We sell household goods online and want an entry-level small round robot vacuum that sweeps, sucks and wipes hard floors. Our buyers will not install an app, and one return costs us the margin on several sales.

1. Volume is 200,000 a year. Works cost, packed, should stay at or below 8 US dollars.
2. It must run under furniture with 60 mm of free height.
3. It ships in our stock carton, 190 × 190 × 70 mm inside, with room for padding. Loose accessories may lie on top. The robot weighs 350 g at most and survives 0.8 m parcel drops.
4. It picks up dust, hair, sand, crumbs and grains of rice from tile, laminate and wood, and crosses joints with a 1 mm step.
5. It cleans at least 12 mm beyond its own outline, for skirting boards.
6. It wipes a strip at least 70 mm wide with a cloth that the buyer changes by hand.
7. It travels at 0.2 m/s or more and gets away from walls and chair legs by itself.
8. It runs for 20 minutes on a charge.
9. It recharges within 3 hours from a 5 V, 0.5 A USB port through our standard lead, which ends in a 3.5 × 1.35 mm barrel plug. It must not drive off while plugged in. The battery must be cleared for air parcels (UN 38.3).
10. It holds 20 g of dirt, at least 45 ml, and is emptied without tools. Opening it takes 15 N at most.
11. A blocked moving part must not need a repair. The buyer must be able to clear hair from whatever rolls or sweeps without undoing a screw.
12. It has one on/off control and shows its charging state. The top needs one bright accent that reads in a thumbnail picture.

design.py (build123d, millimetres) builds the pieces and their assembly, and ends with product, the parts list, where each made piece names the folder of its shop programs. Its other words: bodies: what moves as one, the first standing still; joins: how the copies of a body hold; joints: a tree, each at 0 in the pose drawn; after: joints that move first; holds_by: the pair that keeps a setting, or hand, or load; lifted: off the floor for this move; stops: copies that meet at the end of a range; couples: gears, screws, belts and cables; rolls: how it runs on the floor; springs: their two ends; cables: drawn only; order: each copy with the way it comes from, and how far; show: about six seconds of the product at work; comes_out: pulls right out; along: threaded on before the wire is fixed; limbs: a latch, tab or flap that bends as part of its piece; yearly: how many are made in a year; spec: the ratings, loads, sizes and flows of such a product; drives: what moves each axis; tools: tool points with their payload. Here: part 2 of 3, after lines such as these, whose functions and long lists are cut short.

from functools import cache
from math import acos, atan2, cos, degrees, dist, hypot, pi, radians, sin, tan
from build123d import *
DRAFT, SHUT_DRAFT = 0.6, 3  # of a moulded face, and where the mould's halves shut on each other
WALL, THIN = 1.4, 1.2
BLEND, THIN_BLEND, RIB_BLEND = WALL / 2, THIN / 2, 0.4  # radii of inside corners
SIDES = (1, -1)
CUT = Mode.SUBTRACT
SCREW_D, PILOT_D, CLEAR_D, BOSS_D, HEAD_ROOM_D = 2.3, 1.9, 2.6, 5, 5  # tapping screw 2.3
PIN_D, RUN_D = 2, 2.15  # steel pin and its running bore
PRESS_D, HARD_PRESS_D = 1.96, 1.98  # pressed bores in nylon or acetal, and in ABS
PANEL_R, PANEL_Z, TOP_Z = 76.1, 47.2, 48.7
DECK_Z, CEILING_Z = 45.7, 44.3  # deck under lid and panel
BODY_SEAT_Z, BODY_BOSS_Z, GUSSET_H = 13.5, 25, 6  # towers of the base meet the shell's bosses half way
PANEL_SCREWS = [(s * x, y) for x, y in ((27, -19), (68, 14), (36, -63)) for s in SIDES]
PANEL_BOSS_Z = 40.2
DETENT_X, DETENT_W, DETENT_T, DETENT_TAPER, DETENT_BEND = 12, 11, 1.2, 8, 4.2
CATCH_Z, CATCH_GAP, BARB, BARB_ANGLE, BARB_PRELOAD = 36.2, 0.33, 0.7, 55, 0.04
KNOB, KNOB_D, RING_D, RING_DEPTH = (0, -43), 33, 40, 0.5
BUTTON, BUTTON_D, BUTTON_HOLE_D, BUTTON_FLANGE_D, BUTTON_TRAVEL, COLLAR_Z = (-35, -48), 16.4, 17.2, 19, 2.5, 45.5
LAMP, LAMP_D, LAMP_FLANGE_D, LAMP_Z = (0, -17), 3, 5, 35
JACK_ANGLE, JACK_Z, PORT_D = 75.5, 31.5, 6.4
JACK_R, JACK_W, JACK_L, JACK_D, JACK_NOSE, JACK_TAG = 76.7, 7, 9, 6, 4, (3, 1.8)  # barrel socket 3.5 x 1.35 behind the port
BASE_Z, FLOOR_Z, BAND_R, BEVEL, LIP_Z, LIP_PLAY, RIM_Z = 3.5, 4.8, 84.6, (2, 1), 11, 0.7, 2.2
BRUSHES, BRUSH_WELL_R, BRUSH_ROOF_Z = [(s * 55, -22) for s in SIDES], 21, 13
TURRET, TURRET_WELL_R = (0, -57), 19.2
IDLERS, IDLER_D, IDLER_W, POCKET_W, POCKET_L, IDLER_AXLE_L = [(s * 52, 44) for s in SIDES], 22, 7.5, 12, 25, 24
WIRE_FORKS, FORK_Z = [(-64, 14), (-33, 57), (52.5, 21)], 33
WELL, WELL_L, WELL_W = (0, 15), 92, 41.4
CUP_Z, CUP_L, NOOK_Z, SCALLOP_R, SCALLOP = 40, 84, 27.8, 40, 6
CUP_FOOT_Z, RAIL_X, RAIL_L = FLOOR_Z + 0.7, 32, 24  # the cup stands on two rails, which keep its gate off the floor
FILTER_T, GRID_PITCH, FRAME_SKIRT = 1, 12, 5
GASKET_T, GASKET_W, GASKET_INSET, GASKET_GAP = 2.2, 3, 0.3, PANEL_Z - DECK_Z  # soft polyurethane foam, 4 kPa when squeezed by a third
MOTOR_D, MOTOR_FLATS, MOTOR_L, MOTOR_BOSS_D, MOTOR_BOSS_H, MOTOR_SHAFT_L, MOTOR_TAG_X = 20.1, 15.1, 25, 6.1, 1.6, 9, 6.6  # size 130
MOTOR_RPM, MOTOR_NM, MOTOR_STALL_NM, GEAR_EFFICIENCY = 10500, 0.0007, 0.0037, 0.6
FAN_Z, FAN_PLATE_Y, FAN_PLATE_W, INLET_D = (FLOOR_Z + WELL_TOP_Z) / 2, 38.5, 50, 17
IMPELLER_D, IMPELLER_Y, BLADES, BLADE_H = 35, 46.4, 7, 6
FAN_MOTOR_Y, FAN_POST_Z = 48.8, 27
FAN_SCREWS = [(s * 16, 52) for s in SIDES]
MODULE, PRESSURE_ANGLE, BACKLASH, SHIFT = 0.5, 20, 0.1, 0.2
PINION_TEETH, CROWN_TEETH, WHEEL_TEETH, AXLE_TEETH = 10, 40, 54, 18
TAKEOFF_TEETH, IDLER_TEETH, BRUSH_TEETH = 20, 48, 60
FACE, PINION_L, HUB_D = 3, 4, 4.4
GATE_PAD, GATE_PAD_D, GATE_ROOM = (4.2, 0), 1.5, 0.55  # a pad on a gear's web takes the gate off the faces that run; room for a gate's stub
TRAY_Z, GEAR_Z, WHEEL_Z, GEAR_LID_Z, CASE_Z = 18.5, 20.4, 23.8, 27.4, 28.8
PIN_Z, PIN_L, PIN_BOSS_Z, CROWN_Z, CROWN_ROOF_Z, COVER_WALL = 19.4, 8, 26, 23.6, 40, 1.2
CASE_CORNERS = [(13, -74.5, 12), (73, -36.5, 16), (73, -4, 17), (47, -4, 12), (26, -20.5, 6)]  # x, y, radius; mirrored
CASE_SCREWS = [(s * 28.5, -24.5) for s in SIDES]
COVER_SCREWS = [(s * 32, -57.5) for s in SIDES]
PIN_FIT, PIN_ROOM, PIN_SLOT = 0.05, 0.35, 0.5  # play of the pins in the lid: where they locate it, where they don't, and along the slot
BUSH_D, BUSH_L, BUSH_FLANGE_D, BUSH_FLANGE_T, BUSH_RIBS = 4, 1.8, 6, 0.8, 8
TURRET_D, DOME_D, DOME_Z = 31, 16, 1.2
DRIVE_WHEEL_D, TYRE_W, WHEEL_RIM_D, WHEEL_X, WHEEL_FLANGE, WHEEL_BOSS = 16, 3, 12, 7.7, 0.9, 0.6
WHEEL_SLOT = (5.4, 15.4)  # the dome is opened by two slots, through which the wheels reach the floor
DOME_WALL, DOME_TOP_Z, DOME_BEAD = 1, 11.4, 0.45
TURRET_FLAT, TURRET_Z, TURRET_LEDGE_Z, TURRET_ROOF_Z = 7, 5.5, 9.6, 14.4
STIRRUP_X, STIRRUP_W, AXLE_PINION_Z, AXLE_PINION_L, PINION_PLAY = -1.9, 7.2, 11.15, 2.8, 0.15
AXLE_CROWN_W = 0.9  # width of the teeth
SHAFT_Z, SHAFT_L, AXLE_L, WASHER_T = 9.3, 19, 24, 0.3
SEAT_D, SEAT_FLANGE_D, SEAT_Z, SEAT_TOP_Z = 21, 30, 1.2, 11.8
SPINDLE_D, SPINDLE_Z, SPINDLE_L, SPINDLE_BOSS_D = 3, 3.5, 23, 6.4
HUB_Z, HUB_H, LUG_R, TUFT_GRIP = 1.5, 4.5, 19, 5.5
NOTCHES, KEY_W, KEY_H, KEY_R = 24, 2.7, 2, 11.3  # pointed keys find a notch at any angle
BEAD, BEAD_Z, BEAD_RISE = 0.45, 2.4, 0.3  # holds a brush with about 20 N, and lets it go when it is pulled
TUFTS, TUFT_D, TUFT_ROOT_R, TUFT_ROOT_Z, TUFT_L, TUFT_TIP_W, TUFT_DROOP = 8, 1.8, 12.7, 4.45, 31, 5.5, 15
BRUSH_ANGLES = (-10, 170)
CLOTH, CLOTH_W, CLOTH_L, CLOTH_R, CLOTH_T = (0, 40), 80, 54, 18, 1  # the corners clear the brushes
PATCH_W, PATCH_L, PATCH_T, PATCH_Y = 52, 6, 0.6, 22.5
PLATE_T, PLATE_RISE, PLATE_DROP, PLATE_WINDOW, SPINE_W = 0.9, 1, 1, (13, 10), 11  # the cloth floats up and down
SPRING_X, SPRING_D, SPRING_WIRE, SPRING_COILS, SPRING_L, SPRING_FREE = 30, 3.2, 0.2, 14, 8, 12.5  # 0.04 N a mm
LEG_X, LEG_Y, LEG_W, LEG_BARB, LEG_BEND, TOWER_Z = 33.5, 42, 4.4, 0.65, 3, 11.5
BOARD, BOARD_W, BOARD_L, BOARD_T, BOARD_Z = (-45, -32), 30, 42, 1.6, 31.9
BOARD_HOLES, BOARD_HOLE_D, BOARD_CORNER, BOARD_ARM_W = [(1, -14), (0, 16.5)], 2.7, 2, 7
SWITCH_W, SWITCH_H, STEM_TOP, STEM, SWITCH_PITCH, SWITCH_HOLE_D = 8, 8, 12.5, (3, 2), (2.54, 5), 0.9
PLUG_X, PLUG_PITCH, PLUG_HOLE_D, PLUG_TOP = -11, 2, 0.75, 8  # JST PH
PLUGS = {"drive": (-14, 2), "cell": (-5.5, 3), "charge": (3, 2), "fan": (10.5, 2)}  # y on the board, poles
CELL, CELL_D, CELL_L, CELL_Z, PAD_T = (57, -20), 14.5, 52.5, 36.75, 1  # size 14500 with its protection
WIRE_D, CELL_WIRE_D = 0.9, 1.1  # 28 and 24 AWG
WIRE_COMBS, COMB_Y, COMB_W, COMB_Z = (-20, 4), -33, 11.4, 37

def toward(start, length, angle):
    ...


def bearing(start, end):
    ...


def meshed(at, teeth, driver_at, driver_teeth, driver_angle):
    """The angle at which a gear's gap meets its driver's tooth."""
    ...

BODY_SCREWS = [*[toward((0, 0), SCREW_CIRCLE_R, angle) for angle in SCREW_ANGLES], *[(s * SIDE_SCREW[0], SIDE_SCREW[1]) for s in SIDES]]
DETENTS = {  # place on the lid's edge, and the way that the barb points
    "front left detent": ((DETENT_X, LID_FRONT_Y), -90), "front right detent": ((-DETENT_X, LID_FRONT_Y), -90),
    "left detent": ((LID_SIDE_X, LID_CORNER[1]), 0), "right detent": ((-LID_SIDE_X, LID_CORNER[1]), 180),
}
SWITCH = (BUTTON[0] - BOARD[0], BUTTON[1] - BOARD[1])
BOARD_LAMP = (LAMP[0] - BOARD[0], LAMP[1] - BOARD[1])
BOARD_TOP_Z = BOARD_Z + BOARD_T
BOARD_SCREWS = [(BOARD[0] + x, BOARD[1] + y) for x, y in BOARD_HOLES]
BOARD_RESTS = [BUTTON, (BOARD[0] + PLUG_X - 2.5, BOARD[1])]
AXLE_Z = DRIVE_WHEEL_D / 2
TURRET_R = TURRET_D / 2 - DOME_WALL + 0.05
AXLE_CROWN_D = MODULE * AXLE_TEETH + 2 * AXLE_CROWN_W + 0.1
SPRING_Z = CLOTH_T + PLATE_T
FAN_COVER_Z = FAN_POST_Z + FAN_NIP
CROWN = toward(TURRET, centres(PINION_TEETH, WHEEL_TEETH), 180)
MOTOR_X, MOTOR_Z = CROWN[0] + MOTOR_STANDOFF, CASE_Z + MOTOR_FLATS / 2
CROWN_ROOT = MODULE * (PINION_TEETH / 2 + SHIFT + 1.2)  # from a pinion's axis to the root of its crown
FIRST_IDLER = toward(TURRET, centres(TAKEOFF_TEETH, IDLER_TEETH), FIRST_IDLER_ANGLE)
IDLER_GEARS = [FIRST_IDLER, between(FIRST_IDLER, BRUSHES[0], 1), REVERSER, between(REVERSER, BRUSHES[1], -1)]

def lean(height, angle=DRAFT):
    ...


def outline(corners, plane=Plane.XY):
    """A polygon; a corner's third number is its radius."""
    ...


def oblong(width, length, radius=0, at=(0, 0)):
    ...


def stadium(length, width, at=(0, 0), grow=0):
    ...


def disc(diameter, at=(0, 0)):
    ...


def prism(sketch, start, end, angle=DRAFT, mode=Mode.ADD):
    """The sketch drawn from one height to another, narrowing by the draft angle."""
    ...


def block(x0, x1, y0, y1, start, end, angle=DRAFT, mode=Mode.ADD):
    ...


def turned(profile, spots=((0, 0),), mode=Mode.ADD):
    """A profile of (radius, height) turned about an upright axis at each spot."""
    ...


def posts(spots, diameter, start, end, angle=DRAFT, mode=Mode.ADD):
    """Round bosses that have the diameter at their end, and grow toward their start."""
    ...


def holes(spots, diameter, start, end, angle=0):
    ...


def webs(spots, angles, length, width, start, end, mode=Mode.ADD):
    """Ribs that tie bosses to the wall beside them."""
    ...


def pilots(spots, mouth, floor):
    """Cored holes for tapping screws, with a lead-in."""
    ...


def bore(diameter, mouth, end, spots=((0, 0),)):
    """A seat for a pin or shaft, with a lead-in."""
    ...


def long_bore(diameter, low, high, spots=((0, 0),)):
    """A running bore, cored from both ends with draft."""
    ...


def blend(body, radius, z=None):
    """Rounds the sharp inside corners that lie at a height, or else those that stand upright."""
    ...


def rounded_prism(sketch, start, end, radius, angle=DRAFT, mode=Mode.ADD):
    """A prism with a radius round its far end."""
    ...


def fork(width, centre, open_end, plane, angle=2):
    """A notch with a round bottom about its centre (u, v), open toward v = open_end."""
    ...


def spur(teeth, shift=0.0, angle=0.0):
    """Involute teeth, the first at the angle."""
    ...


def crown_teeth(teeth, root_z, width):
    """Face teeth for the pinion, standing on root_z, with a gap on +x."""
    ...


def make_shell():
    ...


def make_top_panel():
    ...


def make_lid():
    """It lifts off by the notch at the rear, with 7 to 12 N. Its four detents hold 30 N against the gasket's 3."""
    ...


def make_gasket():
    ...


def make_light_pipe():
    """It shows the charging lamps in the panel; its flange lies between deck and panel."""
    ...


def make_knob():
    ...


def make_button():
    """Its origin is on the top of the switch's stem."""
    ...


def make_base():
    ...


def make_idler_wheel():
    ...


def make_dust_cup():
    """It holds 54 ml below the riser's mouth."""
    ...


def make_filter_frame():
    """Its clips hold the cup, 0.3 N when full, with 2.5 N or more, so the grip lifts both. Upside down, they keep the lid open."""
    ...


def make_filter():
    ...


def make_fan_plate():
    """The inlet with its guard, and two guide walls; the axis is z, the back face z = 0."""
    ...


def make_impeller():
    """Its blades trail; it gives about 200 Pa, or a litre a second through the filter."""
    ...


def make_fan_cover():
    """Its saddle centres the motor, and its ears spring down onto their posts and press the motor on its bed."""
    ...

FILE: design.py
# ---------------------------------------------------------------- gearbox

def case_outline(inset=0):
    with BuildSketch() as sketch:
        add(outline([*CASE_CORNERS, *[(-x, y, r) for x, y, r in reversed(CASE_CORNERS)]]))
        if inset:
            offset(amount=-inset)
    return sketch.sketch


def bush_seat(z):
    holes([TURRET], BUSH_FLANGE_D + 2 * GATE_ROOM, z, z + BUSH_FLANGE_T)
    bore(BUSH_D, z + BUSH_FLANGE_T, z + BUSH_L, [TURRET])


@cache
def make_shaft_bush():
    with BuildPart() as bush:
        turned([(0, 0), (BUSH_FLANGE_D / 2, 0), (BUSH_FLANGE_D / 2, BUSH_FLANGE_T), (BUSH_D / 2 + 0.01, BUSH_FLANGE_T), (BUSH_D / 2 + 0.01, BUSH_L), (0, BUSH_L)])
        posts([toward((0, 0), BUSH_D / 2 - 0.34, k * 360 / BUSH_RIBS) for k in range(BUSH_RIBS)], 0.8, BUSH_FLANGE_T, BUSH_L, 0)  # crush ribs, 0.12 over the seat
        bore(RUN_D, 0, BUSH_L)
    return bush.part


@cache
def make_gear_tray():
    floor_z, screws = TRAY_Z + THIN, CASE_SCREWS + COVER_SCREWS
    with BuildPart() as tray:
        rounded_prism(case_outline(), GEAR_LID_Z, TRAY_Z, THIN_BLEND + THIN)
        rounded_prism(case_outline(THIN), GEAR_LID_Z, floor_z, THIN_BLEND, mode=CUT)
        posts(CASE_SCREWS, BOSS_D + 0.4, floor_z, GEAR_LID_Z)
        posts(IDLER_GEARS, HUB_D, floor_z, GEAR_Z + FACE - WALL - 0.1)
        posts([CROWN], HUB_D, floor_z, CROWN_Z - 0.05)
        blend(tray, RIB_BLEND, floor_z)
        posts(COVER_SCREWS, BOSS_D + 0.4, floor_z, GEAR_LID_Z)
        webs(COVER_SCREWS, (-58, -122), 3.7, BOSS_D - 1, floor_z, GEAR_LID_Z)
        holes(screws, CLEAR_D, GEAR_LID_Z, TRAY_Z, 1)
        bore(HARD_PRESS_D, GEAR_Z + FACE - WALL - 0.1, PIN_Z, IDLER_GEARS)
        bore(HARD_PRESS_D, CROWN_Z - 0.05, PIN_Z, [CROWN])
        posts([TURRET], BUSH_FLANGE_D + 3, floor_z, TRAY_Z + BUSH_L - 0.1)
        bush_seat(TRAY_Z)
        bore(SPINDLE_BOSS_D + 0.1, TRAY_Z, floor_z, BRUSHES)
    return tray.part


@cache
def make_gear_lid():
    """One gear pin in a round hole and the farthest in a slot locate it on the tray; the other two have room."""
    cell_foot, cell_box = (oblong(CELL_D + 2.9 + 2 * grow, CELL_L + 3.4 + 2 * grow, 2.2 + grow, CELL) for grow in (THIN_BLEND + 0.2, 0))
    (near, *others, far), pin_top = IDLER_GEARS, PIN_Z + PIN_L + 0.2
    slot = [Pos(*far, z) * Rot(0, 0, bearing(near, far)) * stadium(PIN_D + PIN_SLOT, PIN_D + PIN_FIT, grow=grow) for z, grow in ((PIN_BOSS_Z, 0.2), (PIN_BOSS_Z + 0.3, 0), (pin_top, 0))]
    with BuildPart() as lid:
        prism(case_outline(), GEAR_LID_Z, CASE_Z, 0)
        holes(CASE_SCREWS + COVER_SCREWS, CLEAR_D, GEAR_LID_Z, CASE_Z)
        holes([CROWN], MODULE * PINION_TEETH + 2, GEAR_LID_Z, CASE_Z)
        bush_seat(CASE_Z - BUSH_L)
        posts(IDLER_GEARS, HUB_D + 0.2, GEAR_LID_Z, PIN_BOSS_Z)
        bore(PIN_D + PIN_FIT, PIN_BOSS_Z, pin_top, [near])
        bore(PIN_D + PIN_ROOM, PIN_BOSS_Z, pin_top, others)
        loft(slot, ruled=True, mode=CUT)
        posts(BOARD_SCREWS, BOSS_D, CASE_Z, BOARD_Z)
        posts(BOARD_SCREWS, BOSS_D - 0.5, GEAR_LID_Z, GEAR_Z + FACE + 0.6)
        pilots(BOARD_SCREWS, BOARD_Z, GEAR_Z + FACE + 1.5)
        posts(BOARD_RESTS, 2.6, CASE_Z, BOARD_Z)  # take the push on the switch and on the plugs
        for x in WIRE_COMBS:
            block(x - 0.8, x + 0.8, COMB_Y - COMB_W / 2 - 1.8, COMB_Y + COMB_W / 2 + 1.8, CASE_Z, COMB_Z + 6)
            block(x - 2, x + 2, COMB_Y - COMB_W / 2, COMB_Y + COMB_W / 2, COMB_Z + 6, COMB_Z, 1, CUT)
        posts([toward(CROWN, MODULE * CROWN_TEETH / 2, 0)], 2, CASE_Z, MOTOR_Z - CROWN_ROOT - WALL - 0.05)  # backs the crown under its pinion
        # The cell lies in an open-topped box, under ribs of the deck and the panel
        prism(cell_foot, GEAR_LID_Z, CASE_Z, 0)
        prism(cell_box, CASE_Z, CELL_Z + 1)
        prism(oblong(CELL_D + 0.4, CELL_L + 0.6, 0.9, CELL), CELL_Z + 1, CASE_Z, mode=CUT)
        blend(lid, THIN_BLEND, CASE_Z)
    return lid.part


def motor_house(grow=0):
    """The room of crown and motor, or the cover over it."""
    start, end = MOTOR_X - 5 - grow, MOTOR_X + MOTOR_L + 0.2 + grow
    with BuildPart() as house:
        rounded_prism(disc(MODULE * CROWN_TEETH + 4.4 + 2 * grow, CROWN), CASE_Z, CROWN_ROOF_Z + grow, THIN_BLEND + grow, 0.8)
        rounded_prism(oblong(end - start + 4, MOTOR_D + 0.5 + 2 * grow, 1 + grow, ((start + end) / 2 - 2, CROWN[1])), CASE_Z, CASE_Z + MOTOR_FLATS + grow, THIN_BLEND + grow, 0.8)
    return house.part


def terminal_window(reach):
    """The window of the motor's terminals, out to a reach beyond the motor's end."""
    end, half = MOTOR_X + MOTOR_L, MOTOR_TAG_X + 1.6
    with BuildPart() as window:
        block(end - 1, end + reach, CROWN[1] - half, CROWN[1] + half, CASE_Z, MOTOR_Z + 3.6, SHUT_DRAFT)
    return window.part


@cache
def make_motor_cover():
    y, roof, end = CROWN[1], CASE_Z + MOTOR_FLATS, MOTOR_X + MOTOR_L
    hub_z, half = MOTOR_Z - CROWN_ROOT + 2.2, MOTOR_D / 2 + 0.9
    (left, ear_y), (right, _) = COVER_SCREWS
    with BuildPart() as cover:
        add(motor_house(COVER_WALL))
        prism(outline([(end, y - half), (end + 5, y - half, 2), (left + 3.5, ear_y - 3, 3), (left + 3.5, ear_y + 3, 3), (end + 5, y + half, 2), (end, y + half)]), CASE_Z, CASE_Z + WALL, 0)
        prism(stadium(16, 7, (right + 4.5, ear_y)), CASE_Z, CASE_Z + WALL, 0)
        add(motor_house(), mode=CUT)
        holes(COVER_SCREWS, CLEAR_D, CASE_Z, CASE_Z + WALL)
        block(MOTOR_X - 1.3, MOTOR_X, y - half + 0.3, y + half - 0.3, roof, CASE_Z + 2)  # rib on which the motor's face bears
        blend(cover, RIB_BLEND, roof)
        extrude(fork(MOTOR_BOSS_D + 0.1, (y, MOTOR_Z), CASE_Z, Plane.YZ.offset(MOTOR_X - 0.7)), 1, both=True, mode=CUT)
        add(terminal_window(3.4), mode=CUT)
        posts([CROWN], HUB_D, CROWN_ROOF_Z, hub_z)
        blend(cover, THIN_BLEND, CROWN_ROOF_Z)
        bore(PIN_D + 0.05, hub_z, CROWN_ROOF_Z, [CROWN])
    return cover.part


@cache
def pinion_of(length):
    with BuildPart() as pinion:
        extrude(spur(PINION_TEETH, SHIFT), length)
        bore(PRESS_D, 0, length)
    return pinion.part


def make_motor_pinion():
    return pinion_of(PINION_L)


def make_axle_pinion():
    return pinion_of(AXLE_PINION_L)


@cache
def make_crown_gear():
    root_z, width = MOTOR_Z - CROWN_ROOT - CROWN_Z, 1.5
    with BuildPart() as gear:
        extrude(spur(PINION_TEETH, SHIFT, 180 / PINION_TEETH), PINION_L)
        posts([(0, 0)], MODULE * PINION_TEETH + 1.3, root_z - WALL, PINION_L)
        posts([(0, 0)], MODULE * CROWN_TEETH + 2 * width + 0.2, root_z - WALL, root_z, 0)
        posts([(0, 0)], HUB_D, root_z, root_z + 2)
        posts([GATE_PAD], GATE_PAD_D, root_z, root_z + 2, 2)
        crown_teeth(CROWN_TEETH, root_z, width)
        long_bore(RUN_D, 0, root_z + 2)
    return gear.part


@cache
def make_shaft_gear():
    step = WHEEL_Z - GEAR_Z
    with BuildPart() as gear:
        extrude(spur(TAKEOFF_TEETH), step)
        extrude(Plane.XY.offset(step) * spur(WHEEL_TEETH, -SHIFT), FACE)
        holes([(0, 0)], MODULE * WHEEL_TEETH - 4, step + FACE, step + WALL)
        holes([(0, 0)], MODULE * TAKEOFF_TEETH - 3.6, step + WALL, WALL, 1)
        posts([(0, 0)], HUB_D - 0.4, WALL, step + FACE)
        posts([GATE_PAD], GATE_PAD_D, step + WALL, step + FACE, 2)
        bore(PRESS_D, 0, step + FACE)
    return gear.part


@cache
def make_idler_gear():
    hub_top = PIN_BOSS_Z - 0.2 - GEAR_Z
    with BuildPart() as gear:
        extrude(spur(IDLER_TEETH), FACE)
        holes([(0, 0)], MODULE * IDLER_TEETH - 4.6, 0, FACE - WALL, 15)
        posts([(0, 0)], HUB_D, FACE, hub_top)
        posts([GATE_PAD], GATE_PAD_D, FACE - WALL, 0, 2)
        bore(RUN_D, FACE - WALL, hub_top)
    return gear.part


@cache
def make_brush_gear():
    hub_top = SPINDLE_Z + SPINDLE_L - GEAR_Z
    with BuildPart() as gear:
        extrude(spur(BRUSH_TEETH), FACE)
        holes([(0, 0)], MODULE * BRUSH_TEETH - 4, FACE, THIN)
        posts([(0, 0)], SPINDLE_D + 2.8, THIN, hub_top)
        bore(SPINDLE_D - 0.04, 0, hub_top)
    return gear.part


# ---------------------------------------------------------------- turret

def turret_outline(radius, flat):
    with BuildSketch() as sketch:
        Circle(radius)
        Rectangle(2 * flat, 2 * TURRET_D, mode=Mode.INTERSECT)
        fillet(sketch.vertices(), flat - 5)
    return sketch.sketch


def pinion_window():
    """The pinion goes into its stirrup from the side, with its gate below; the lifted turret hangs on its top."""
    low, high = AXLE_PINION_Z - GATE_ROOM, AXLE_PINION_Z + AXLE_PINION_L + PINION_PLAY
    with BuildPart() as window:
        extrude(Plane.YZ.offset(STIRRUP_X - 0.1) * oblong(STIRRUP_W, high - low, at=(0, (low + high) / 2)), TURRET_D, taper=-DRAFT)
    return window.part


@cache
def make_turret():
    """It rides on the shaft above and below the pinion, over 9, and so rocks by 2 degrees at most; its roof would meet the tray at 14.
    The dome hides it; the origin is on the floor under the swivel."""
    roof_top, half = TURRET_ROOF_Z + THIN, STIRRUP_W / 2 + THIN + 0.1
    with BuildPart() as turret:
        prism(turret_outline(TURRET_R, TURRET_FLAT), TURRET_LEDGE_Z, TURRET_Z)
        rounded_prism(turret_outline(TURRET_R - DOME_BEAD - 0.1, TURRET_FLAT), TURRET_LEDGE_Z, roof_top, THIN_BLEND + THIN)
        rounded_prism(turret_outline(TURRET_R - 1.7, TURRET_FLAT - THIN - 0.07), TURRET_Z, TURRET_ROOF_Z, THIN_BLEND, mode=CUT)
        block(STIRRUP_X - 0.05, TURRET_FLAT - 0.5, -half, half, TURRET_ROOF_Z, SHAFT_Z)
        add(pinion_window(), mode=CUT)
        posts([(0, 0)], BOSS_D - 0.4, roof_top, TRAY_Z - WASHER_T)
        blend(turret, THIN_BLEND, roof_top)
        bore(RUN_D, TRAY_Z - WASHER_T, SHAFT_Z)
        extrude(fork(RUN_D, (0, AXLE_Z), TURRET_Z, Plane.YZ, 4), TURRET_D, both=True, mode=CUT)
    return turret.part


def dome_skin():
    radius, dome = TURRET_D / 2, DOME_D / 2
    with BuildPart() as skin:
        turned([(0, DOME_Z), (dome - 0.4, DOME_Z), (dome + 0.2, DOME_Z + 0.6), (radius, DOME_Z + 1.3, 1.3), (radius + lean(DOME_TOP_Z - DOME_Z), DOME_TOP_Z), (0, DOME_TOP_Z)])
    return skin.part


@cache
def make_turret_cover():
    """The dome snaps over the turret's ends. Prised off from below, it lets the axle with its wheels out for cleaning."""
    inner, dome, floor = TURRET_R + 0.05, DOME_D / 2, DOME_Z + DOME_WALL
    with BuildPart() as beads:
        turned([(inner + 0.3, TURRET_LEDGE_Z - 0.05), (inner, TURRET_LEDGE_Z - 0.05), (inner - DOME_BEAD, TURRET_LEDGE_Z + 0.5), (inner - DOME_BEAD, TURRET_LEDGE_Z + 0.7), (inner + 0.1, DOME_TOP_Z), (inner + 0.3, DOME_TOP_Z)])
        block(2.5 - TURRET_FLAT, TURRET_FLAT - 2.5, -TURRET_D, TURRET_D, TURRET_Z, DOME_TOP_Z, mode=Mode.INTERSECT)
    with BuildPart() as room:
        turned([(0, floor), (dome - 0.8, floor), (dome - 0.2, floor + 0.6), (inner - 0.08, floor + 1.2, 0.4), (inner + 0.02, DOME_TOP_Z), (0, DOME_TOP_Z)])
        for s in SIDES:  # a trough under the crown's rim, whichever way the dome is fitted
            prism(oblong(2.6, 5, 0.6, (s * (CROWN_ROOT + THIN / 2), 0)), floor, AXLE_Z - AXLE_CROWN_D / 2 - GATE_ROOM, 45)
        add(beads.part, mode=CUT)
        for s in SIDES:  # walls close the gears in, and their tongues keep the axle up
            block(s * (TURRET_FLAT - THIN - 0.1), s * TURRET_FLAT, -TURRET_D, TURRET_D, DOME_Z, TURRET_Z, mode=CUT)
            block(s * (TURRET_FLAT - THIN), s * (TURRET_FLAT - 0.1), -RUN_D / 2, RUN_D / 2, TURRET_Z, AXLE_Z - RUN_D / 2, 3, CUT)
    with BuildPart() as cover:
        add(dome_skin())
        add(room.part, mode=CUT)
        for s in SIDES:
            near, far, half = s * (TURRET_FLAT + 0.2), s * (TURRET_FLAT + 0.2 + WHEEL_SLOT[0]), WHEEL_SLOT[1] / 2
            prism(outline([(near, -half, 0.8), (far, -half, 2.2), (far, half, 2.2), (near, half, 0.8)]), 0, TURRET_Z, 0, CUT)
    return cover.part


@cache
def make_axle_crown():
    """Its teeth stand on z = 0; the hub's end bears on the turret's wall, with 0.05 of play."""
    hub, nose = TURRET_FLAT - THIN - 0.17 - CROWN_ROOT, CROWN_ROOT + STIRRUP_X - 0.2
    with BuildPart() as crown:
        posts([(0, 0)], AXLE_CROWN_D, -THIN, 0, 0)
        posts([(0, 0)], HUB_D, -THIN, -hub)
        posts([(0, 0)], HUB_D, 0, nose)
        crown_teeth(AXLE_TEETH, 0, AXLE_CROWN_W)
        bore(PRESS_D, nose, -hub)
    return crown.part


def make_drive_wheel():
    rim, seat, wide = WHEEL_RIM_D / 2, WHEEL_FLANGE + TYRE_W, WHEEL_FLANGE + TYRE_W + 0.6
    with BuildPart() as wheel:
        turned([(0, 0), (rim + 0.8, 0), (rim + 0.8, WHEEL_FLANGE), (rim, WHEEL_FLANGE), (rim, seat - 0.25), (rim + 0.24, seat), (rim + 0.24, seat + 0.2), (rim - 0.2, wide), (0, wide)])  # a lip keeps the tyre on
        turned([(HUB_D / 2, THIN), (rim - 1.9, THIN), (rim - 1.1, wide), (HUB_D / 2 - 0.1, wide)], mode=CUT)
        posts([(0, 0)], HUB_D - 0.4, 0, -WHEEL_BOSS)  # keeps the wheel off the turret's wall
        bore(PRESS_D, -WHEEL_BOSS, wide)
    return wheel.part


def make_tyre():
    inner = WHEEL_RIM_D / 2 - 0.2  # stretched over the rim
    with BuildPart() as tyre:
        turned([(inner, 0), (AXLE_Z, 0, 0.5), (AXLE_Z, TYRE_W, 0.8), (inner, TYRE_W)])
    return tyre.part


def rod_profile(diameter, length):
    r = diameter / 2
    return [(0, 0), (r - 0.2, 0), (r, 0.2), (r, length - 0.2), (r - 0.2, length), (0, length)]


def make_rod(diameter, length):
    with BuildPart() as rod:
        turned(rod_profile(diameter, length))
    return rod.part


def make_turret_shaft():
    return make_rod(PIN_D, SHAFT_L)  # knurled under pinion and gear


def make_drive_axle():
    return make_rod(PIN_D, AXLE_L)  # knurled under wheels and crown


def make_spindle():
    return make_rod(SPINDLE_D, SPINDLE_L)  # knurled under seat and gear


# ---------------------------------------------------------------- brushes and cloth

def seat_radius(z):
    return SEAT_D / 2 + lean(z - SEAT_Z, 1)


def brush_key(play=0):
    """A pointed key of the seat, or a notch of the brush."""
    top, half, tip = HUB_Z + HUB_H, KEY_W / 2 + play, 0.1 + play
    with BuildPart() as key:
        extrude(outline([(-half, top), (-tip, top - KEY_H - play), (tip, top - KEY_H - play), (half, top)], Plane.YZ.offset(KEY_R + play)), KEY_R - SEAT_D / 2 + 0.5, dir=(-1, 0, 0))
    return key.part


@cache
def make_brush_seat():
    step, flange, bead = HUB_Z + HUB_H, SEAT_FLANGE_D / 2, seat_radius(BEAD_Z) + BEAD
    with BuildPart() as seat:
        turned([(0, SEAT_Z), (SEAT_D / 2 - 0.2, SEAT_Z), (bead, BEAD_Z - BEAD_RISE - 0.2), (bead, BEAD_Z - BEAD_RISE), (seat_radius(BEAD_Z), BEAD_Z), (seat_radius(step), step),
                (SEAT_D / 2 + 1.2, step), (flange, SEAT_TOP_Z - 1.6), (flange, SEAT_TOP_Z - 0.6), (flange - 1.2, SEAT_TOP_Z - 0.6),
                (SEAT_D / 2 + 0.6, step + THIN), (seat_radius(step) - THIN, step + THIN), (SEAT_D / 2 - THIN, SEAT_Z + THIN), (0, SEAT_Z + THIN)])
        posts([(0, 0)], SPINDLE_D + 2.8, SEAT_Z + THIN, SEAT_TOP_Z)
        bore(SPINDLE_D - 0.04, SEAT_TOP_Z, SPINDLE_Z)
        add([Rot(0, 0, s * 90) * brush_key() for s in SIDES])
    return seat.part


def tuft_places():
    return [Rot(0, 0, k * 360 / TUFTS) * Pos(TUFT_ROOT_R, 0, TUFT_ROOT_Z) * Rot(0, 90 + TUFT_DROOP, 0) for k in range(TUFTS)]

def hub_slit():
    with BuildPart() as slit:
        block(SEAT_D / 2 - 1.5, SEAT_D / 2 + 3.5, -0.9, 0.9, HUB_Z + HUB_H, HUB_Z, SHUT_DRAFT)
    return Rot(0, 0, 180 / TUFTS) * slit.part


@cache
def brush_hub_blank():
    """A slit ring that springs over the seat's bead."""
    top, bead = HUB_Z + HUB_H, seat_radius(BEAD_Z) + BEAD
    with BuildSketch() as star:
        Circle(SEAT_D / 2 + 2)
        with PolarLocations(LUG_R - 4, TUFTS):
            Rectangle(9, TUFT_D + 2.2)
    with BuildPart() as hub:
        prism(star.sketch, top, HUB_Z, 1)
        posts([(0, 0)], 2 * (LUG_R - 0.2 - lean(HUB_H, TUFT_DROOP)), top, HUB_Z, TUFT_DROOP, Mode.INTERSECT)  # the lugs end square to their holes
        turned([(0, HUB_Z), (bead + 0.1, HUB_Z), (bead + 0.07, BEAD_Z - BEAD_RISE - 0.04), (seat_radius(BEAD_Z), BEAD_Z), (seat_radius(top - 0.8), top - 0.8), (seat_radius(top) + BEAD + 0.1, top), (0, top)], mode=CUT)
        add(hub_slit(), mode=CUT)
        add([Rot(0, 0, (k + 0.5) * 360 / NOTCHES) * brush_key(0.12) for k in range(NOTCHES)], mode=CUT)
    return hub.part


@cache
def make_brush_hub():
    with BuildPart() as hub:
        add(brush_hub_blank())
        with Locations(*tuft_places()):
            Cylinder(TUFT_D / 2, 2 * TUFT_GRIP, mode=CUT)
    return hub.part


@cache
def make_tuft():
    """Free, they are straight and reach 3.6 below the wheels."""
    strand, count, free, hole = 0.4, 5, TUFT_L - TUFT_GRIP, Plane(tuft_places()[0])
    mouth, stations = hole.offset(TUFT_GRIP).origin, (0.3, 0.5, 0.75, 1)

    def height(along, layer):
        return strand / 2 + (mouth.Z - strand / 2) * (1 - along) ** (3 if layer < 0 else 1.6)

    def section(along, width, depth, across, z):
        return Plane.YZ.offset(mouth.X + along * free) * oblong(width, depth, at=(across, z))

    with BuildPart() as tuft:
        extrude(hole * disc(TUFT_D + 0.08), TUFT_GRIP)
        root = Plane(mouth, x_dir=(0, 1, 0), z_dir=hole.z_dir) * oblong(1.25, 1.25)
        loft([root, section(stations[0], 3.6, 1.2, 0, sum(height(stations[0], layer) for layer in SIDES) / 2)])
        for layer in SIDES:
            for k in range(count):
                across = (k - (count - 1) / 2 + layer / 4) / count
                loft([section(along, strand, strand, across * TUFT_TIP_W * (0.45 + 0.55 * along), height(along, layer)) for along in stations], ruled=True)
    return tuft.part


def make_pad(width, length, radius, thickness):
    with BuildPart() as pad:
        extrude(oblong(width, length, radius), thickness)
    return pad.part


def make_cloth():
    return make_pad(CLOTH_W, CLOTH_L, CLOTH_R, CLOTH_T)


def make_patch():
    return make_pad(PATCH_W, PATCH_L, 1, PATCH_T)


def cloth_legs(profile):
    """An upright blade at each side of the cloth plate; the profile starts from the leg's outer face."""
    with BuildPart() as legs:
        extrude(outline([(LEG_X + x, z) for x, z in profile], Plane.XZ.offset(CLOTH[1] - LEG_Y)), LEG_W, both=True)
        block(0, CLOTH_W, LEG_Y - CLOTH[1] - LEG_W / 2, LEG_Y - CLOTH[1] + LEG_W / 2, CLOTH_T, 2 * TOWER_Z, SHUT_DRAFT, Mode.INTERSECT)
        mirror(about=Plane.YZ)
    return legs.part


def leg_windows():
    """The room under the legs' barbs."""
    return cloth_legs([(0.13, CLOTH_T), (LEG_BARB + 0.9, CLOTH_T), (LEG_BARB, TOWER_Z + PLATE_DROP), (0, TOWER_Z + PLATE_DROP)])


@cache
def make_cloth_plate():
    """Two springs press it on the cloth with 0.35 N, whatever the felt's thickness, and the idlers keep 1.3 N.
    Its legs snap into the base, guide it, and hold it while the cloth is peeled off."""
    field, barb_z = PATCH_Y - PATCH_L / 2 - 0.4, TOWER_Z + PLATE_DROP
    half = [(field, CLOTH_T), (field + 0.2, CLOTH_T + PATCH_T), (CLOTH_L, CLOTH_T + PATCH_T), (CLOTH_L, BASE_Z - PLATE_RISE), (field - 0.6, BASE_Z - PLATE_RISE), (field - 0.8, SPRING_Z)]
    with BuildSketch() as windows, GridLocations(PLATE_WINDOW[0] + 4, PLATE_WINDOW[1] + SPINE_W, 3, 2):
        RectangleRounded(*PLATE_WINDOW, 2)
    with BuildPart() as plate:
        extrude(outline([*half, *[(-y, z) for y, z in reversed(half)]], Plane.YZ), CLOTH_W, both=True)  # stepped over the hook tapes
        prism(oblong(CLOTH_W - 2, CLOTH_L - 2, CLOTH_R - 1), CLOTH_T, BASE_Z, 0, Mode.INTERSECT)
        prism(windows.sketch, CLOTH_T, BASE_Z, 0, CUT)
        prism(oblong(2 * (SPRING_X - SPRING_D), SPINE_W - 0.4, 2), SPRING_Z, BASE_Z - PLATE_RISE, 10)  # spine from spring to spring
        posts([(s * SPRING_X, LEG_Y - CLOTH[1]) for s in SIDES], SPRING_D - 2 * SPRING_WIRE - 0.4, SPRING_Z, SPRING_Z + SPRING_L - 2.5)
        add(cloth_legs([(-PLATE_T - 0.15, SPRING_Z), (0.3, SPRING_Z), (LEG_BARB, barb_z), (LEG_BARB - 0.01, barb_z + 0.3), (-0.2, barb_z + 1.8), (-PLATE_T, barb_z + 1.8)]))
        add(leg_windows(), mode=CUT)
    return plate.part


def make_cloth_spring():
    with BuildPart() as spring:
        posts([(0, 0)], SPRING_D, 0, SPRING_L, 0)
        holes([(0, 0)], SPRING_D - 2 * SPRING_WIRE, 0, SPRING_L)
    return spring.part


def make_cell_pad():
    return make_pad(8, 22, 1, PAD_T)


# ---------------------------------------------------------------- board and bought parts

def plug_pins(poles):
    return [(k - (poles - 1) / 2) * PLUG_PITCH for k in range(poles)]


def switch_pins():
    return [(i * SWITCH_PITCH[0], s * SWITCH_PITCH[1] / 2) for s in SIDES for i in (-1, 0, 1)]


def board_outline():
    """An arm carries the lamps out under the light pipe."""
    w, h, end = BOARD_W / 2, BOARD_L / 2, BOARD_LAMP[0] + BOARD_ARM_W / 2
    low, high = (BOARD_LAMP[1] - s * BOARD_ARM_W / 2 for s in SIDES)
    return outline([(-w, -h, BOARD_CORNER), (w, -h, BOARD_CORNER), (w, low, BOARD_CORNER), (end, low, BOARD_CORNER), (end, high, BOARD_CORNER), (w, high, 1), (w, h, 1), (-w, h, BOARD_CORNER)])


def make_board():
    with BuildPart() as board:
        extrude(board_outline(), BOARD_T)
        holes(BOARD_HOLES, BOARD_HOLE_D, 0, BOARD_T)
        holes([(SWITCH[0] + x, SWITCH[1] + y) for x, y in switch_pins()], SWITCH_HOLE_D, 0, BOARD_T)
        holes([(PLUG_X, y + pin) for y, poles in PLUGS.values() for pin in plug_pins(poles)], PLUG_HOLE_D, 0, BOARD_T)
    return board.part


def make_switch_body():
    with BuildPart() as body:
        extrude(oblong(SWITCH_W, SWITCH_W), SWITCH_H)
        prism(oblong(STEM[0] + 0.2, STEM[1] + 0.2), SWITCH_H - 1, SWITCH_H, 0, CUT)
        prism(oblong(STEM[0] + 1.2, STEM[1] + 1.2), SWITCH_H - 1.9 - BUTTON_TRAVEL, SWITCH_H - 0.7, 0, CUT)
        for at in switch_pins():
            extrude(oblong(0.6, 0.3, at=at), -3.5)
    return body.part


def make_switch_stem():
    with BuildPart() as stem:
        prism(oblong(STEM[0] + 1, STEM[1] + 1), SWITCH_H - 1.75, SWITCH_H - 0.75, 0)
        prism(oblong(*STEM), SWITCH_H - 0.75, STEM_TOP, 0)
        chamfer(stem.faces().sort_by(Axis.Z)[-1].edges(), 0.3)
    return stem.part


def plug_body(poles, top, mode=Mode.ADD, grip=0):
    half = PLUG_PITCH * (poles - 1) / 2 + 1.4 + grip
    block(-1.2 - grip, 2.3 + grip, -half, half, 1.2, top, 0, mode)
    block(-1.7, -1.2, -0.5, 0.5, 2.5, top, 0, mode)  # key


def make_header(poles):
    half = PLUG_PITCH * (poles - 1) / 2 + 1.95
    with BuildPart() as header:
        block(-1.7, 2.8, -half, half, 0, 6, 0)
        plug_body(poles, 6, CUT)
        for y in plug_pins(poles):
            prism(oblong(0.5, 0.5, at=(0, y)), -3.4, 4.5, 0)
    return header.part


def make_plug(poles):
    half = PLUG_PITCH * (poles - 1) / 2 + 1.9
    with BuildPart() as plug:
        plug_body(poles, PLUG_TOP, grip=0.02)
        block(-1.7, 2.8, -half, half, PLUG_TOP - 1, PLUG_TOP, 0)
        for y in plug_pins(poles):
            prism(oblong(0.5, 0.5, at=(0, y)), 1.2, 4.7, 0, CUT)
    return plug.part


def make_jack():
    with BuildPart() as jack:
        extrude(oblong(JACK_W, JACK_W), -JACK_L)
        posts([(0, 0)], JACK_D, 0, JACK_NOSE, 0)
        turned([(r, JACK_NOSE - depth) for r, depth in ((0, 0), (1.9, 0), (1.9, 9.5), (0.65, 9.5), (0.65, 1.5), (0, 1.2))], mode=CUT)
        for s in SIDES:
            prism(oblong(1.4, 0.3, at=(0, s * JACK_TAG[1])), -JACK_L - JACK_TAG[0], -JACK_L, 0)
    return jack.part


def make_cell():
    with BuildPart() as cell:
        turned([(0, 0), (CELL_D / 2, 0, 0.6), (CELL_D / 2, CELL_L, 0.6), (0, CELL_L)])
    return cell.part


def motor_section(inset=0):
    with BuildSketch() as sketch:
        Circle(MOTOR_D / 2 - inset)
        Rectangle(MOTOR_D + 1, MOTOR_FLATS - 2 * inset, mode=Mode.INTERSECT)
    return sketch.sketch


def make_motor():
    with BuildPart() as motor:
        extrude(motor_section(), 5 - MOTOR_L)
        fillet(motor.faces().sort_by(Axis.Z)[-1].edges(), 0.9)
        prism(motor_section(0.5), -MOTOR_L, 5 - MOTOR_L, 0)
        posts([(0, 0)], MOTOR_BOSS_D, -MOTOR_L - 1.5, MOTOR_BOSS_H, 0)
        holes([(0, 0)], PIN_D + 0.04, -2.6, MOTOR_BOSS_H)
        for s in SIDES:
            prism(oblong(0.4, 2, at=(s * MOTOR_TAG_X, 0)), -MOTOR_L - 3, -MOTOR_L, 0)
    return motor.part


def make_motor_shaft():
    with BuildPart() as shaft:
        turned([(r, z - 2.5) for r, z in rod_profile(PIN_D, MOTOR_SHAFT_L + 2.5)])
    return shaft.part


def make_screw(length):
    r = SCREW_D / 2
    with BuildPart() as screw:
        turned([(0, -length), (0.25, -length), (r, 1.84 - length), (r, 0), (2.2, 0), (2.2, 1.1), (1.45, 1.9), (0, 1.9)])
        for size in ((2.4, 0.6), (0.6, 2.4)):
            prism(oblong(*size), 1.9, 0.7, 8, CUT)
    return screw.part


def make_washer():
    with BuildPart() as washer:
        turned([(1.1, 0), (2.5, 0), (2.5, WASHER_T), (1.1, WASHER_T)])
    return washer.part


# ---------------------------------------------------------------- assembly

IDLER_ANGLES = [meshed(FIRST_IDLER, IDLER_TEETH, TURRET, TAKEOFF_TEETH, 0)]
for gear, driver in ((1, 0), (2, 0), (3, 2)):
    IDLER_ANGLES.append(meshed(IDLER_GEARS[gear], IDLER_TEETH, IDLER_GEARS[driver], IDLER_TEETH, IDLER_ANGLES[driver]))
BRUSH_GEAR_ANGLES = [meshed(at, BRUSH_TEETH, IDLER_GEARS[k], IDLER_TEETH, IDLER_ANGLES[k]) for at, k in zip(BRUSHES, (1, 3))]

if __name__ == "__main__":
    flip, along_x = Rot(180, 0, 0), Rot(0, 90, 0)
    turret, axle = Pos(*TURRET), Pos(*TURRET, AXLE_Z)
    brushes = [Pos(*at) * Rot(0, 0, angle) for at, angle in zip(BRUSHES, BRUSH_ANGLES)]
    drive_motor = Pos(MOTOR_X, CROWN[1], MOTOR_Z) * Rot(0, -90, 0) * Rot(0, 0, 90)
    fan_motor = Pos(0, FAN_MOTOR_Y, FAN_Z) * Rot(90, 0, 0)
    plugs = {name: Pos(BOARD[0] + PLUG_X, BOARD[1] + y, BOARD_TOP_Z) for name, (y, _) in PLUGS.items()}
    motor, motor_shaft, patch = make_motor(), make_motor_shaft(), make_patch()
    idler_wheel, drive_wheel, tyre, spindle = make_idler_wheel(), make_drive_wheel(), make_tyre(), make_spindle()
    gear_pin, idler_axle, header, plug = make_rod(PIN_D, PIN_L), make_rod(PIN_D, IDLER_AXLE_L), make_header(2), make_plug(2)
    screw = {length: make_screw(length) for length in (6, 8, 18)}
    assembly = Compound(children=[
        Pos() * make_base(),  # Base-1
        Pos() * make_shell(),  # Shell-1
        Pos() * make_top_panel(),  # Top panel-1
        Pos() * make_lid(),  # Lid-1
        *[Pos(*WELL, z - GASKET_T) * make_gasket() for z in (PANEL_Z, CEILING_Z)],  # Gasket
        Pos(*KNOB, TOP_Z - RING_DEPTH) * make_knob(),  # Knob-1
        Pos(*BUTTON, BOARD_TOP_Z + STEM_TOP) * make_button(),  # Button-1
        Pos(*LAMP) * make_light_pipe(),  # Light pipe-1
        *[Pos(*at, IDLER_D / 2) * along_x * idler_wheel for at in IDLERS],  # Idler wheel
        *[Pos(x - IDLER_AXLE_L / 2, y, IDLER_D / 2) * along_x * idler_axle for x, y in IDLERS],  # Idler axle
        Pos(*WELL, CUP_FOOT_Z) * make_dust_cup(),  # Dust cup-1
        Pos(*WELL, CUP_Z) * make_filter_frame(),  # Filter frame-1
        Pos(*WELL, CUP_Z - FILTER_T) * make_filter(),  # Filter-1
        Pos(0, FAN_PLATE_Y, FAN_Z) * Rot(90, 0, 0) * Rot(0, 180, 0) * make_fan_plate(),  # Fan plate-1
        Pos(0, IMPELLER_Y, FAN_Z) * Rot(90, 0, 0) * make_impeller(),  # Impeller-1
        fan_motor * motor,  # Fan motor-1
        fan_motor * motor_shaft,  # Fan motor shaft-1
        Pos(0, FAN_SCREWS[0][1], FAN_COVER_Z) * make_fan_cover(),  # Fan cover-1
        Pos() * make_gear_tray(),  # Gear tray-1
        Pos() * make_gear_lid(),  # Gear lid-1
        *[turret * Pos(0, 0, z) * make_shaft_bush() for z in (TRAY_Z, CASE_Z - BUSH_L)],  # Shaft bush
        Pos() * make_motor_cover(),  # Motor cover-1
        drive_motor * motor,  # Drive motor-1
        drive_motor * motor_shaft,  # Drive motor shaft-1
        drive_motor * Pos(0, 0, MOTOR_BOSS_H + 0.8) * Rot(0, 0, -90) * make_motor_pinion(),  # Motor pinion-1
        turret * Pos(0, 0, AXLE_PINION_Z + AXLE_PINION_L) * flip * make_axle_pinion(),  # Axle pinion-1
        Pos(*CROWN, CROWN_Z) * make_crown_gear(),  # Crown gear-1
        Pos(*CROWN, PIN_Z) * make_rod(PIN_D, 20),  # Crown pin-1
        turret * Pos(0, 0, GEAR_Z) * make_shaft_gear(),  # Shaft gear-1
        *[Pos(*at, GEAR_Z) * Rot(0, 0, angle) * make_idler_gear() for at, angle in zip(IDLER_GEARS, IDLER_ANGLES)],  # Idler gear
        *[Pos(*at, PIN_Z) * gear_pin for at in IDLER_GEARS],  # Gear pin
        *[Pos(*at, GEAR_Z) * Rot(0, 0, angle) * make_brush_gear() for at, angle in zip(BRUSHES, BRUSH_GEAR_ANGLES)],  # Brush gear
        turret * make_turret(),  # Turret-1
        turret * make_turret_cover(),  # Turret cover-1
        turret * Pos(0, 0, SHAFT_Z) * make_turret_shaft(),  # Turret shaft-1
        turret * Pos(0, 0, TRAY_Z - WASHER_T) * make_washer(),  # Thrust washer-1
        axle * along_x * Pos(0, 0, -AXLE_L / 2) * make_drive_axle(),  # Drive axle-1
        axle * along_x * Pos(0, 0, -CROWN_ROOT) * make_axle_crown(),  # Axle crown-1
        *[axle * Rot(0, s * 90, 0) * Pos(0, 0, WHEEL_X) * drive_wheel for s in SIDES],  # Drive wheel
        *[axle * Rot(0, s * 90, 0) * Pos(0, 0, WHEEL_X + WHEEL_FLANGE) * tyre for s in SIDES],  # Tyre
        *[place * Pos(0, 0, SPINDLE_Z) * spindle for place in brushes],  # Spindle
        *[place * Rot(0, 0, 180 / NOTCHES) * make_brush_seat() for place in brushes],  # Brush seat
        *[place * make_brush_hub() for place in brushes],  # Brush hub
        *[place * Rot(0, 0, k * 360 / TUFTS) * make_tuft() for place in brushes for k in range(TUFTS)],  # Tuft
        Pos(*CLOTH) * make_cloth(),  # Cloth-1
        *[Pos(CLOTH[0], CLOTH[1] + s * PATCH_Y, CLOTH_T) * patch for s in SIDES],  # Hook patch
        Pos(*CLOTH) * make_cloth_plate(),  # Cloth plate-1
        *[Pos(s * SPRING_X, LEG_Y, SPRING_Z) * make_cloth_spring() for s in SIDES],  # Cloth spring
        Pos(*BOARD, BOARD_Z) * make_board(),  # Board-1
        Pos(*BUTTON, BOARD_TOP_Z) * make_switch_body(),  # Switch body-1
        Pos(*BUTTON, BOARD_TOP_Z) * make_switch_stem(),  # Switch stem-1
        *[plugs[name] * header for name in ("drive", "charge", "fan")],  # Header
        *[plugs[name] * plug for name in ("drive", "charge", "fan")],  # Plug
        plugs["cell"] * make_header(3),  # Cell header-1
        plugs["cell"] * make_plug(3),  # Cell plug-1
        Rot(0, 0, JACK_ANGLE) * Pos(JACK_R, 0, JACK_Z) * along_x * make_jack(),  # Charging socket-1
        Pos(CELL[0], CELL[1] + CELL_L / 2, CELL_Z) * Rot(90, 0, 0) * make_cell(),  # Cell-1
        Pos(*CELL, CASE_Z) * make_cell_pad(),  # Cell pad-1
        *[Pos(*at, BODY_SEAT_Z) * flip * screw[18] for at in BODY_SCREWS],  # Body screw
        *[Pos(*at, PANEL_BOSS_Z - WALL) * flip * screw[8] for at in PANEL_SCREWS],  # Panel screw
        Pos(*KNOB, COLLAR_Z) * flip * screw[6],  # Knob screw-1
        *[Pos(*at, z) * screw[18] for spots, z in ((CASE_SCREWS, CASE_Z), (COVER_SCREWS, CASE_Z + WALL)) for at in spots],  # Gearbox screw
        *[Pos(*at, FAN_COVER_Z + WALL) * screw[8] for at in FAN_SCREWS],  # Fan screw
        *[Pos(*at, BOARD_TOP_Z) * screw[8] for at in BOARD_SCREWS],  # Board screw
    ])


def made(folder, material, finish):
    return {"folder": folder, "material": material, "finish": finish}


def bought(name, material, finish, grams, **more):
    return {"bought": name, "material": material, "finish": finish, "grams": grams, **more}


def copies(name, *numbers):
    return [f"{name}-{n}" for n in numbers]


def many(name, count):
    return copies(name, *range(1, count + 1))


def hinge(name, at, axis, on="frame", **more):
    return {"name": name, "type": "hinge", "on": on, "moves": name, "at": at, "axis": axis, **more}


def geared(follows, drive, ratio, *pair):
    return {"follows": follows, "drive": drive, "ratio": ratio, "between": pair}


def drive(joint, motor, ratio):
    gain = ratio * (GEAR_EFFICIENCY if ratio > 1 else 1)
    return {"joint": joint, "by": [f"{motor}-1", f"{motor} shaft-1"], "rated": round(MOTOR_NM * gain, 4), "peak": round(MOTOR_STALL_NM * gain, 4), "speed": round(6 * MOTOR_RPM / ratio)}


def put(names, way, travel):
    return {"put": [names] if isinstance(names, str) else names, "from": way, "travel": travel}


def group(name, first, *steps):
    return {"group": name, "steps": [{"put": [first] if isinstance(first, str) else first}, *steps]}


def tufting(side):
    """Each tuft is driven in along its hole."""
    ways = [(*toward((0, 0), cos(radians(TUFT_DROOP)), BRUSH_ANGLES[side] + k * 360 / TUFTS), -sin(radians(TUFT_DROOP))) for k in range(TUFTS)]
    return group(f"brush {side + 1}", f"Brush hub-{side + 1}", *[put(f"Tuft-{side * TUFTS + k + 1}", way, TUFT_GRIP + 3) for k, way in enumerate(ways)])


def detent(name):
    at, angle = DETENTS[name]
    corners = [toward(toward(at, out, angle), side * (DETENT_W / 2 + 0.3), angle + 90) for out, side in ((-DETENT_T - 0.4, -1), (CATCH_GAP + BARB + 0.4, 1))]
    low, high = ([pick(values) for values in zip(*corners)] for pick in (min, max))
    return {"name": name, "of": "Lid-1", "box": [[*low, CATCH_Z - 3], [*high, PANEL_Z - 0.1]],
            "at": [*toward(at, -DETENT_T / 2, angle), PANEL_Z], "axis": [*toward((0, 0), 1, angle + 90), 0], "range": [0, DETENT_BEND]}


def leg(name, side):
    """A leg of the cloth plate springs inward as it goes into the base."""
    y, (low, high) = LEG_Y - CLOTH[1], sorted(side * x for x in (LEG_X - PLATE_T - 0.5, LEG_X + LEG_BARB + 0.3))
    return {"name": name, "of": "Cloth plate-1", "box": [[low, y - LEG_W / 2 - 0.3, SPRING_Z + 0.1], [high, y + LEG_W / 2 + 0.3, TOWER_Z + PLATE_DROP + 2]],
            "at": [side * (LEG_X - PLATE_T / 2), y, SPRING_Z], "axis": [0, -side, 0], "range": [0, LEG_BEND]}


UP, DOWN, LEFT, RIGHT, AHEAD, BACK = (0, 0, 1), (0, 0, -1), (1, 0, 0), (-1, 0, 0), (0, -1, 0), (0, 1, 0)
WHITE, BLACK, NATURAL = "#f1f1f3 plastic", "#161618 plastic", "#ece8dc plastic"
ACETAL, WIRE = "acetal (POM)", "cold-heading steel C10C"
DETENTS_BENT = dict.fromkeys(DETENTS, DETENT_BEND)
DRIVE_MOTOR, FAN_MOTOR = (f"small brushed DC motor 130, 3.7 V, 13000 rpm, knurled shaft, for the {use}" for use in ("drive", "fan"))
PUSH_SWITCH = "PCB latching push switch 8 x 8, self-locking"


def wire(colour, plug, pole, *points):
    """A lead from a pole of a plug, through the points, to its terminal."""
    y, poles = PLUGS[plug]
    x, y, z = BOARD[0] + PLUG_X, BOARD[1] + y + plug_pins(poles)[pole], BOARD_TOP_Z + PLUG_TOP
    way = [Vector(p) for p in ((x, y, z), (x + (-3.5 if plug == "fan" else 3.5), y + 0.8, z + 3.5), *points)]
    legs = [(b - a).normalized() for a, b in zip(way, way[1:])]
    headings = [Vector(UP), *[(a + b).normalized() for a, b in zip(legs, legs[1:])], legs[-1]]
    return {"d": CELL_WIRE_D if plug == "cell" else WIRE_D, "finish": f"{colour} plastic", "through": [["frame", list(p), list(h)] for p, h in zip(way, headings)]}


def through(fork_at, across):
    return [(fork_at[0] + across, fork_at[1] + along, FORK_Z - 2.5) for along in (-2.5, 2.5)]


def to_jack(side):
    tag = toward(toward((0, 0), JACK_R - JACK_L - JACK_TAG[0], JACK_ANGLE), side * JACK_TAG[1], JACK_ANGLE + 90)
    return [(*toward(tag, -back, JACK_ANGLE), JACK_Z + rise) for back, rise in ((3.5, 0.8), (0, 0))]


DRIVE_TAG_X, FAN_TAG_Y, CELL_LEAD_Y = MOTOR_X + MOTOR_L + 3, FAN_MOTOR_Y + MOTOR_L + 2, CELL[1] - CELL_L / 2 + 2.5

# Rails: 5 V, 0.28 A from the charging socket, through the charge plug, a 0.5 A resettable fuse, a clamp and a diode, to the charger.
#        3.7 V, 0.8 A from the cell, whose own protection trips at 3 A, through 24 AWG leads and the 2 A cell plug.
# Drive motor, 0.3 A, and fan motor, 0.43 A: each has its own 5 A transistor, 2 A plug and resettable fuse (0.5 and 0.6 A).
# Stalled in this circuit a motor takes 1.1 to 1.4 A, which trips the drive's fuse (1 A) when a brush jams.
# The fan starts 0.3 s after the drive, so the cell plug carries 1.7 A at the start.
# The button switches both gates and is the only stop; the lead's 5 V, taken at the charge plug, pulls them low through a small transistor each,
# so the robot stands while the port gives power, also with the cell full or too warm. For a dead port the socket still needs a third contact, which the plug opens.
# The cell's thermistor reaches the charger by the yellow lead. There are no other sensors.
cables = [
    wire("black", "drive", 0, (-47, -42.5, 43), (-38, -37.2, 41), (18, -37.2, 40), (30, -41, 38), (34, -46.5, 37), (DRIVE_TAG_X + 3, CROWN[1] + MOTOR_TAG_X, MOTOR_Z), (DRIVE_TAG_X, CROWN[1] + MOTOR_TAG_X, MOTOR_Z)),
    wire("red", "drive", 1, (-47.5, -40.8, 43), (-38, -35.9, 41), (19, -35.9, 40), (33, -40.5, 38), (37.5, -50, 36), (35.5, -57.5, 35), (DRIVE_TAG_X + 3, CROWN[1] - MOTOR_TAG_X, MOTOR_Z), (DRIVE_TAG_X, CROWN[1] - MOTOR_TAG_X, MOTOR_Z)),
    *[wire(colour, "cell", k, (-46, -37 + 1.6 * k, 43), (-38, -34.4 + 1.3 * k, 41), (22, -34.4 + 1.3 * k, 40), (39, -39.5 + 1.4 * k, 40), (45, CELL_LEAD_Y + 1.4 * k, 40),
           (CELL[0] - 6.5, CELL_LEAD_Y + 1.4 * k, 40)) for k, colour in enumerate(("red", "black", "yellow"))],
    *[wire(colour, "charge", k, (-44, -29.6 + 1.5 * k, 42), (-36, -29.8 + 1.3 * k, 41), (8, -29.8 + 1.3 * k, 39), (26, -28 + 1.3 * k, 35.5), (35 - 1.2 * k, -20 + 0.6 * k, 34), (41 - k, -7.5 + 0.6 * k, 31),
           (46.5 - k, 0.5 + 0.6 * k, 24.5), (52.5 - 1.1 * k, 9.5, 24.5), *through(WIRE_FORKS[2], 0.55 - 1.1 * k), (47 - k, 34 - 0.6 * k, 31), (34, 45 - 1.3 * k, 33),
           (21 - k, 52.5 - 1.5 * k, 34), *to_jack(2 * k - 1)) for k, colour in enumerate(("red", "black"))],
    wire("black", "fan", 0, (-65, -17, 42), (-65, -4, 35), *through(WIRE_FORKS[0], -0.55), (-56, 33, 30), (-38.5, 47, 30), *through(WIRE_FORKS[1], -0.55), (-25, 67.5, 29), (-17, FAN_TAG_Y - 1.5, 26),
         (-MOTOR_TAG_X - 4, FAN_TAG_Y, FAN_Z), (-MOTOR_TAG_X - 0.2, FAN_TAG_Y, FAN_Z)),
    wire("red", "fan", 1, (-63.3, -15.5, 42), (-63.5, -4, 35), *through(WIRE_FORKS[0], 0.55), (-55, 32, 30), (-37.3, 46.2, 30), *through(WIRE_FORKS[1], 0.55), (-24, 66, 32), (-12, 72.5, 34), (-1, FAN_TAG_Y + 0.5, 33),
         (MOTOR_TAG_X, FAN_TAG_Y, FAN_Z + 5), (MOTOR_TAG_X, FAN_TAG_Y, FAN_Z + 1)),
]

product = {
    "name": "Mini sweeping robot",
    "yearly": 200000,
    "pieces": {
        "Base": made("base", "ABS", BLACK),
        "Shell": made("shell", "ABS", WHITE),
        "Top panel": made("top_panel", "ABS", WHITE),
        "Lid": made("lid", "ABS", WHITE),
        "Gasket": made("gasket", "foam", "dark grey foam"),
        "Knob": made("knob", "ABS", "chrome"),
        "Button": made("button", "ABS", WHITE),
        "Light pipe": made("light_pipe", "acrylic", "clear"),
        "Idler wheel": made("idler_wheel", "PP", BLACK),
        "Dust cup": made("dust_cup", "PP", BLACK),
        "Filter frame": made("filter_frame", "ABS", BLACK),
        "Filter": made("filter", "felt", "white felt"),
        "Fan plate": made("fan_plate", "ABS", BLACK),
        "Impeller": made("impeller", "PA6", NATURAL),
        "Fan cover": made("fan_cover", "ABS", BLACK),
        "Gear tray": made("gear_tray", "ABS", BLACK),
        "Gear lid": made("gear_lid", "ABS", BLACK),
        "Shaft bush": made("shaft_bush", ACETAL, NATURAL),
        "Motor cover": made("motor_cover", "ABS", BLACK),
        "Motor pinion": made("motor_pinion", "PA6", NATURAL),
        "Axle pinion": made("axle_pinion", "PA6", NATURAL),
        "Crown gear": made("crown_gear", ACETAL, NATURAL),
        "Shaft gear": made("shaft_gear", "PA6", NATURAL),
        "Idler gear": made("idler_gear", ACETAL, NATURAL),
        "Brush gear": made("brush_gear", "PA6", NATURAL),
        "Turret": made("turret", ACETAL, BLACK),
        "Turret cover": made("turret_cover", ACETAL, BLACK),
        "Turret shaft": made("turret_shaft", WIRE, "nickel"),
        "Drive axle": made("drive_axle", WIRE, "nickel"),
        "Axle crown": made("axle_crown", ACETAL, NATURAL),
        "Drive wheel": made("drive_wheel", ACETAL, BLACK),
        "Tyre": made("tyre", "TPE", "black rubber"),
        "Spindle": made("spindle", WIRE, "nickel"),
        "Brush seat": made("brush_seat", ACETAL, BLACK),
        "Brush hub": made("brush_hub", "PP", BLACK),
        "Cloth": made("cloth", "felt", "white felt"),
        "Cloth plate": made("cloth_plate", "ABS", BLACK),
        "Cloth spring": made("cloth_spring", "stainless steel 304", "stainless steel"),
        "Cell pad": made("cell_pad", "foam", "dark grey foam"),
        "Board": made("board", "FR4", "green"),
        "Tuft": bought("nylon bristle tuft, 0.15 mm filaments, 31 long", "PA6", BLACK, 0.055, flexible=True),
        "Drive motor": bought(DRIVE_MOTOR, "steel", "zinc steel", 16.6),
        "Drive motor shaft": bought(DRIVE_MOTOR, "steel", "steel", 0.27),
        "Fan motor": bought(FAN_MOTOR, "steel", "zinc steel", 16.6),
        "Fan motor shaft": bought(FAN_MOTOR, "steel", "steel", 0.27),
        "Cell": bought("protected lithium-ion cell 14500, 3.7 V, 0.5 Ah, with protection board (3 A), 10k B3950 thermistor and three 24 AWG leads", "nickel steel can with filling", "blue plastic", 17),
        "Switch body": bought(PUSH_SWITCH, "pa66", "black plastic", 0.84),
        "Switch stem": bought(PUSH_SWITCH, "pom", "white plastic", 0.11),
        "Header": bought("JST PH board header B2B-PH-K, 2 poles, 2 A", "pa66", NATURAL, 0.15),
        "Plug": bought("JST PH plug PHR-2, 2 poles, 2 A", "pa66", NATURAL, 0.15),
        "Cell header": bought("JST PH board header B3B-PH-K, 3 poles, 2 A", "pa66", NATURAL, 0.2),
        "Cell plug": bought("JST PH plug PHR-3, 3 poles, 2 A", "pa66", NATURAL, 0.2),
        "Charging socket": bought("DC barrel socket 3.5 x 1.35 with solder tags, 12 V 1 A", "pbt", "black plastic", 0.6),
        "Hook patch": bought("self-adhesive moulded nylon micro hook tape, 0.6 high, 52 x 6", "PA6", "white", 0.13),
        "Idler axle": {"bought": "ISO2338 2x24"},
        "Gear pin": {"bought": "ISO2338 2x8"},
        "Crown pin": {"bought": "ISO2338 2x20"},
        "Thrust washer": {"bought": "ISO7089 M2"},
        **{f"{name} screw": {"bought": f"TAPPING 2.3x{length}"} for name, length in (("Body", 18), ("Panel", 8), ("Knob", 6), ("Gearbox", 18), ("Fan", 8), ("Board", 8))},
    },
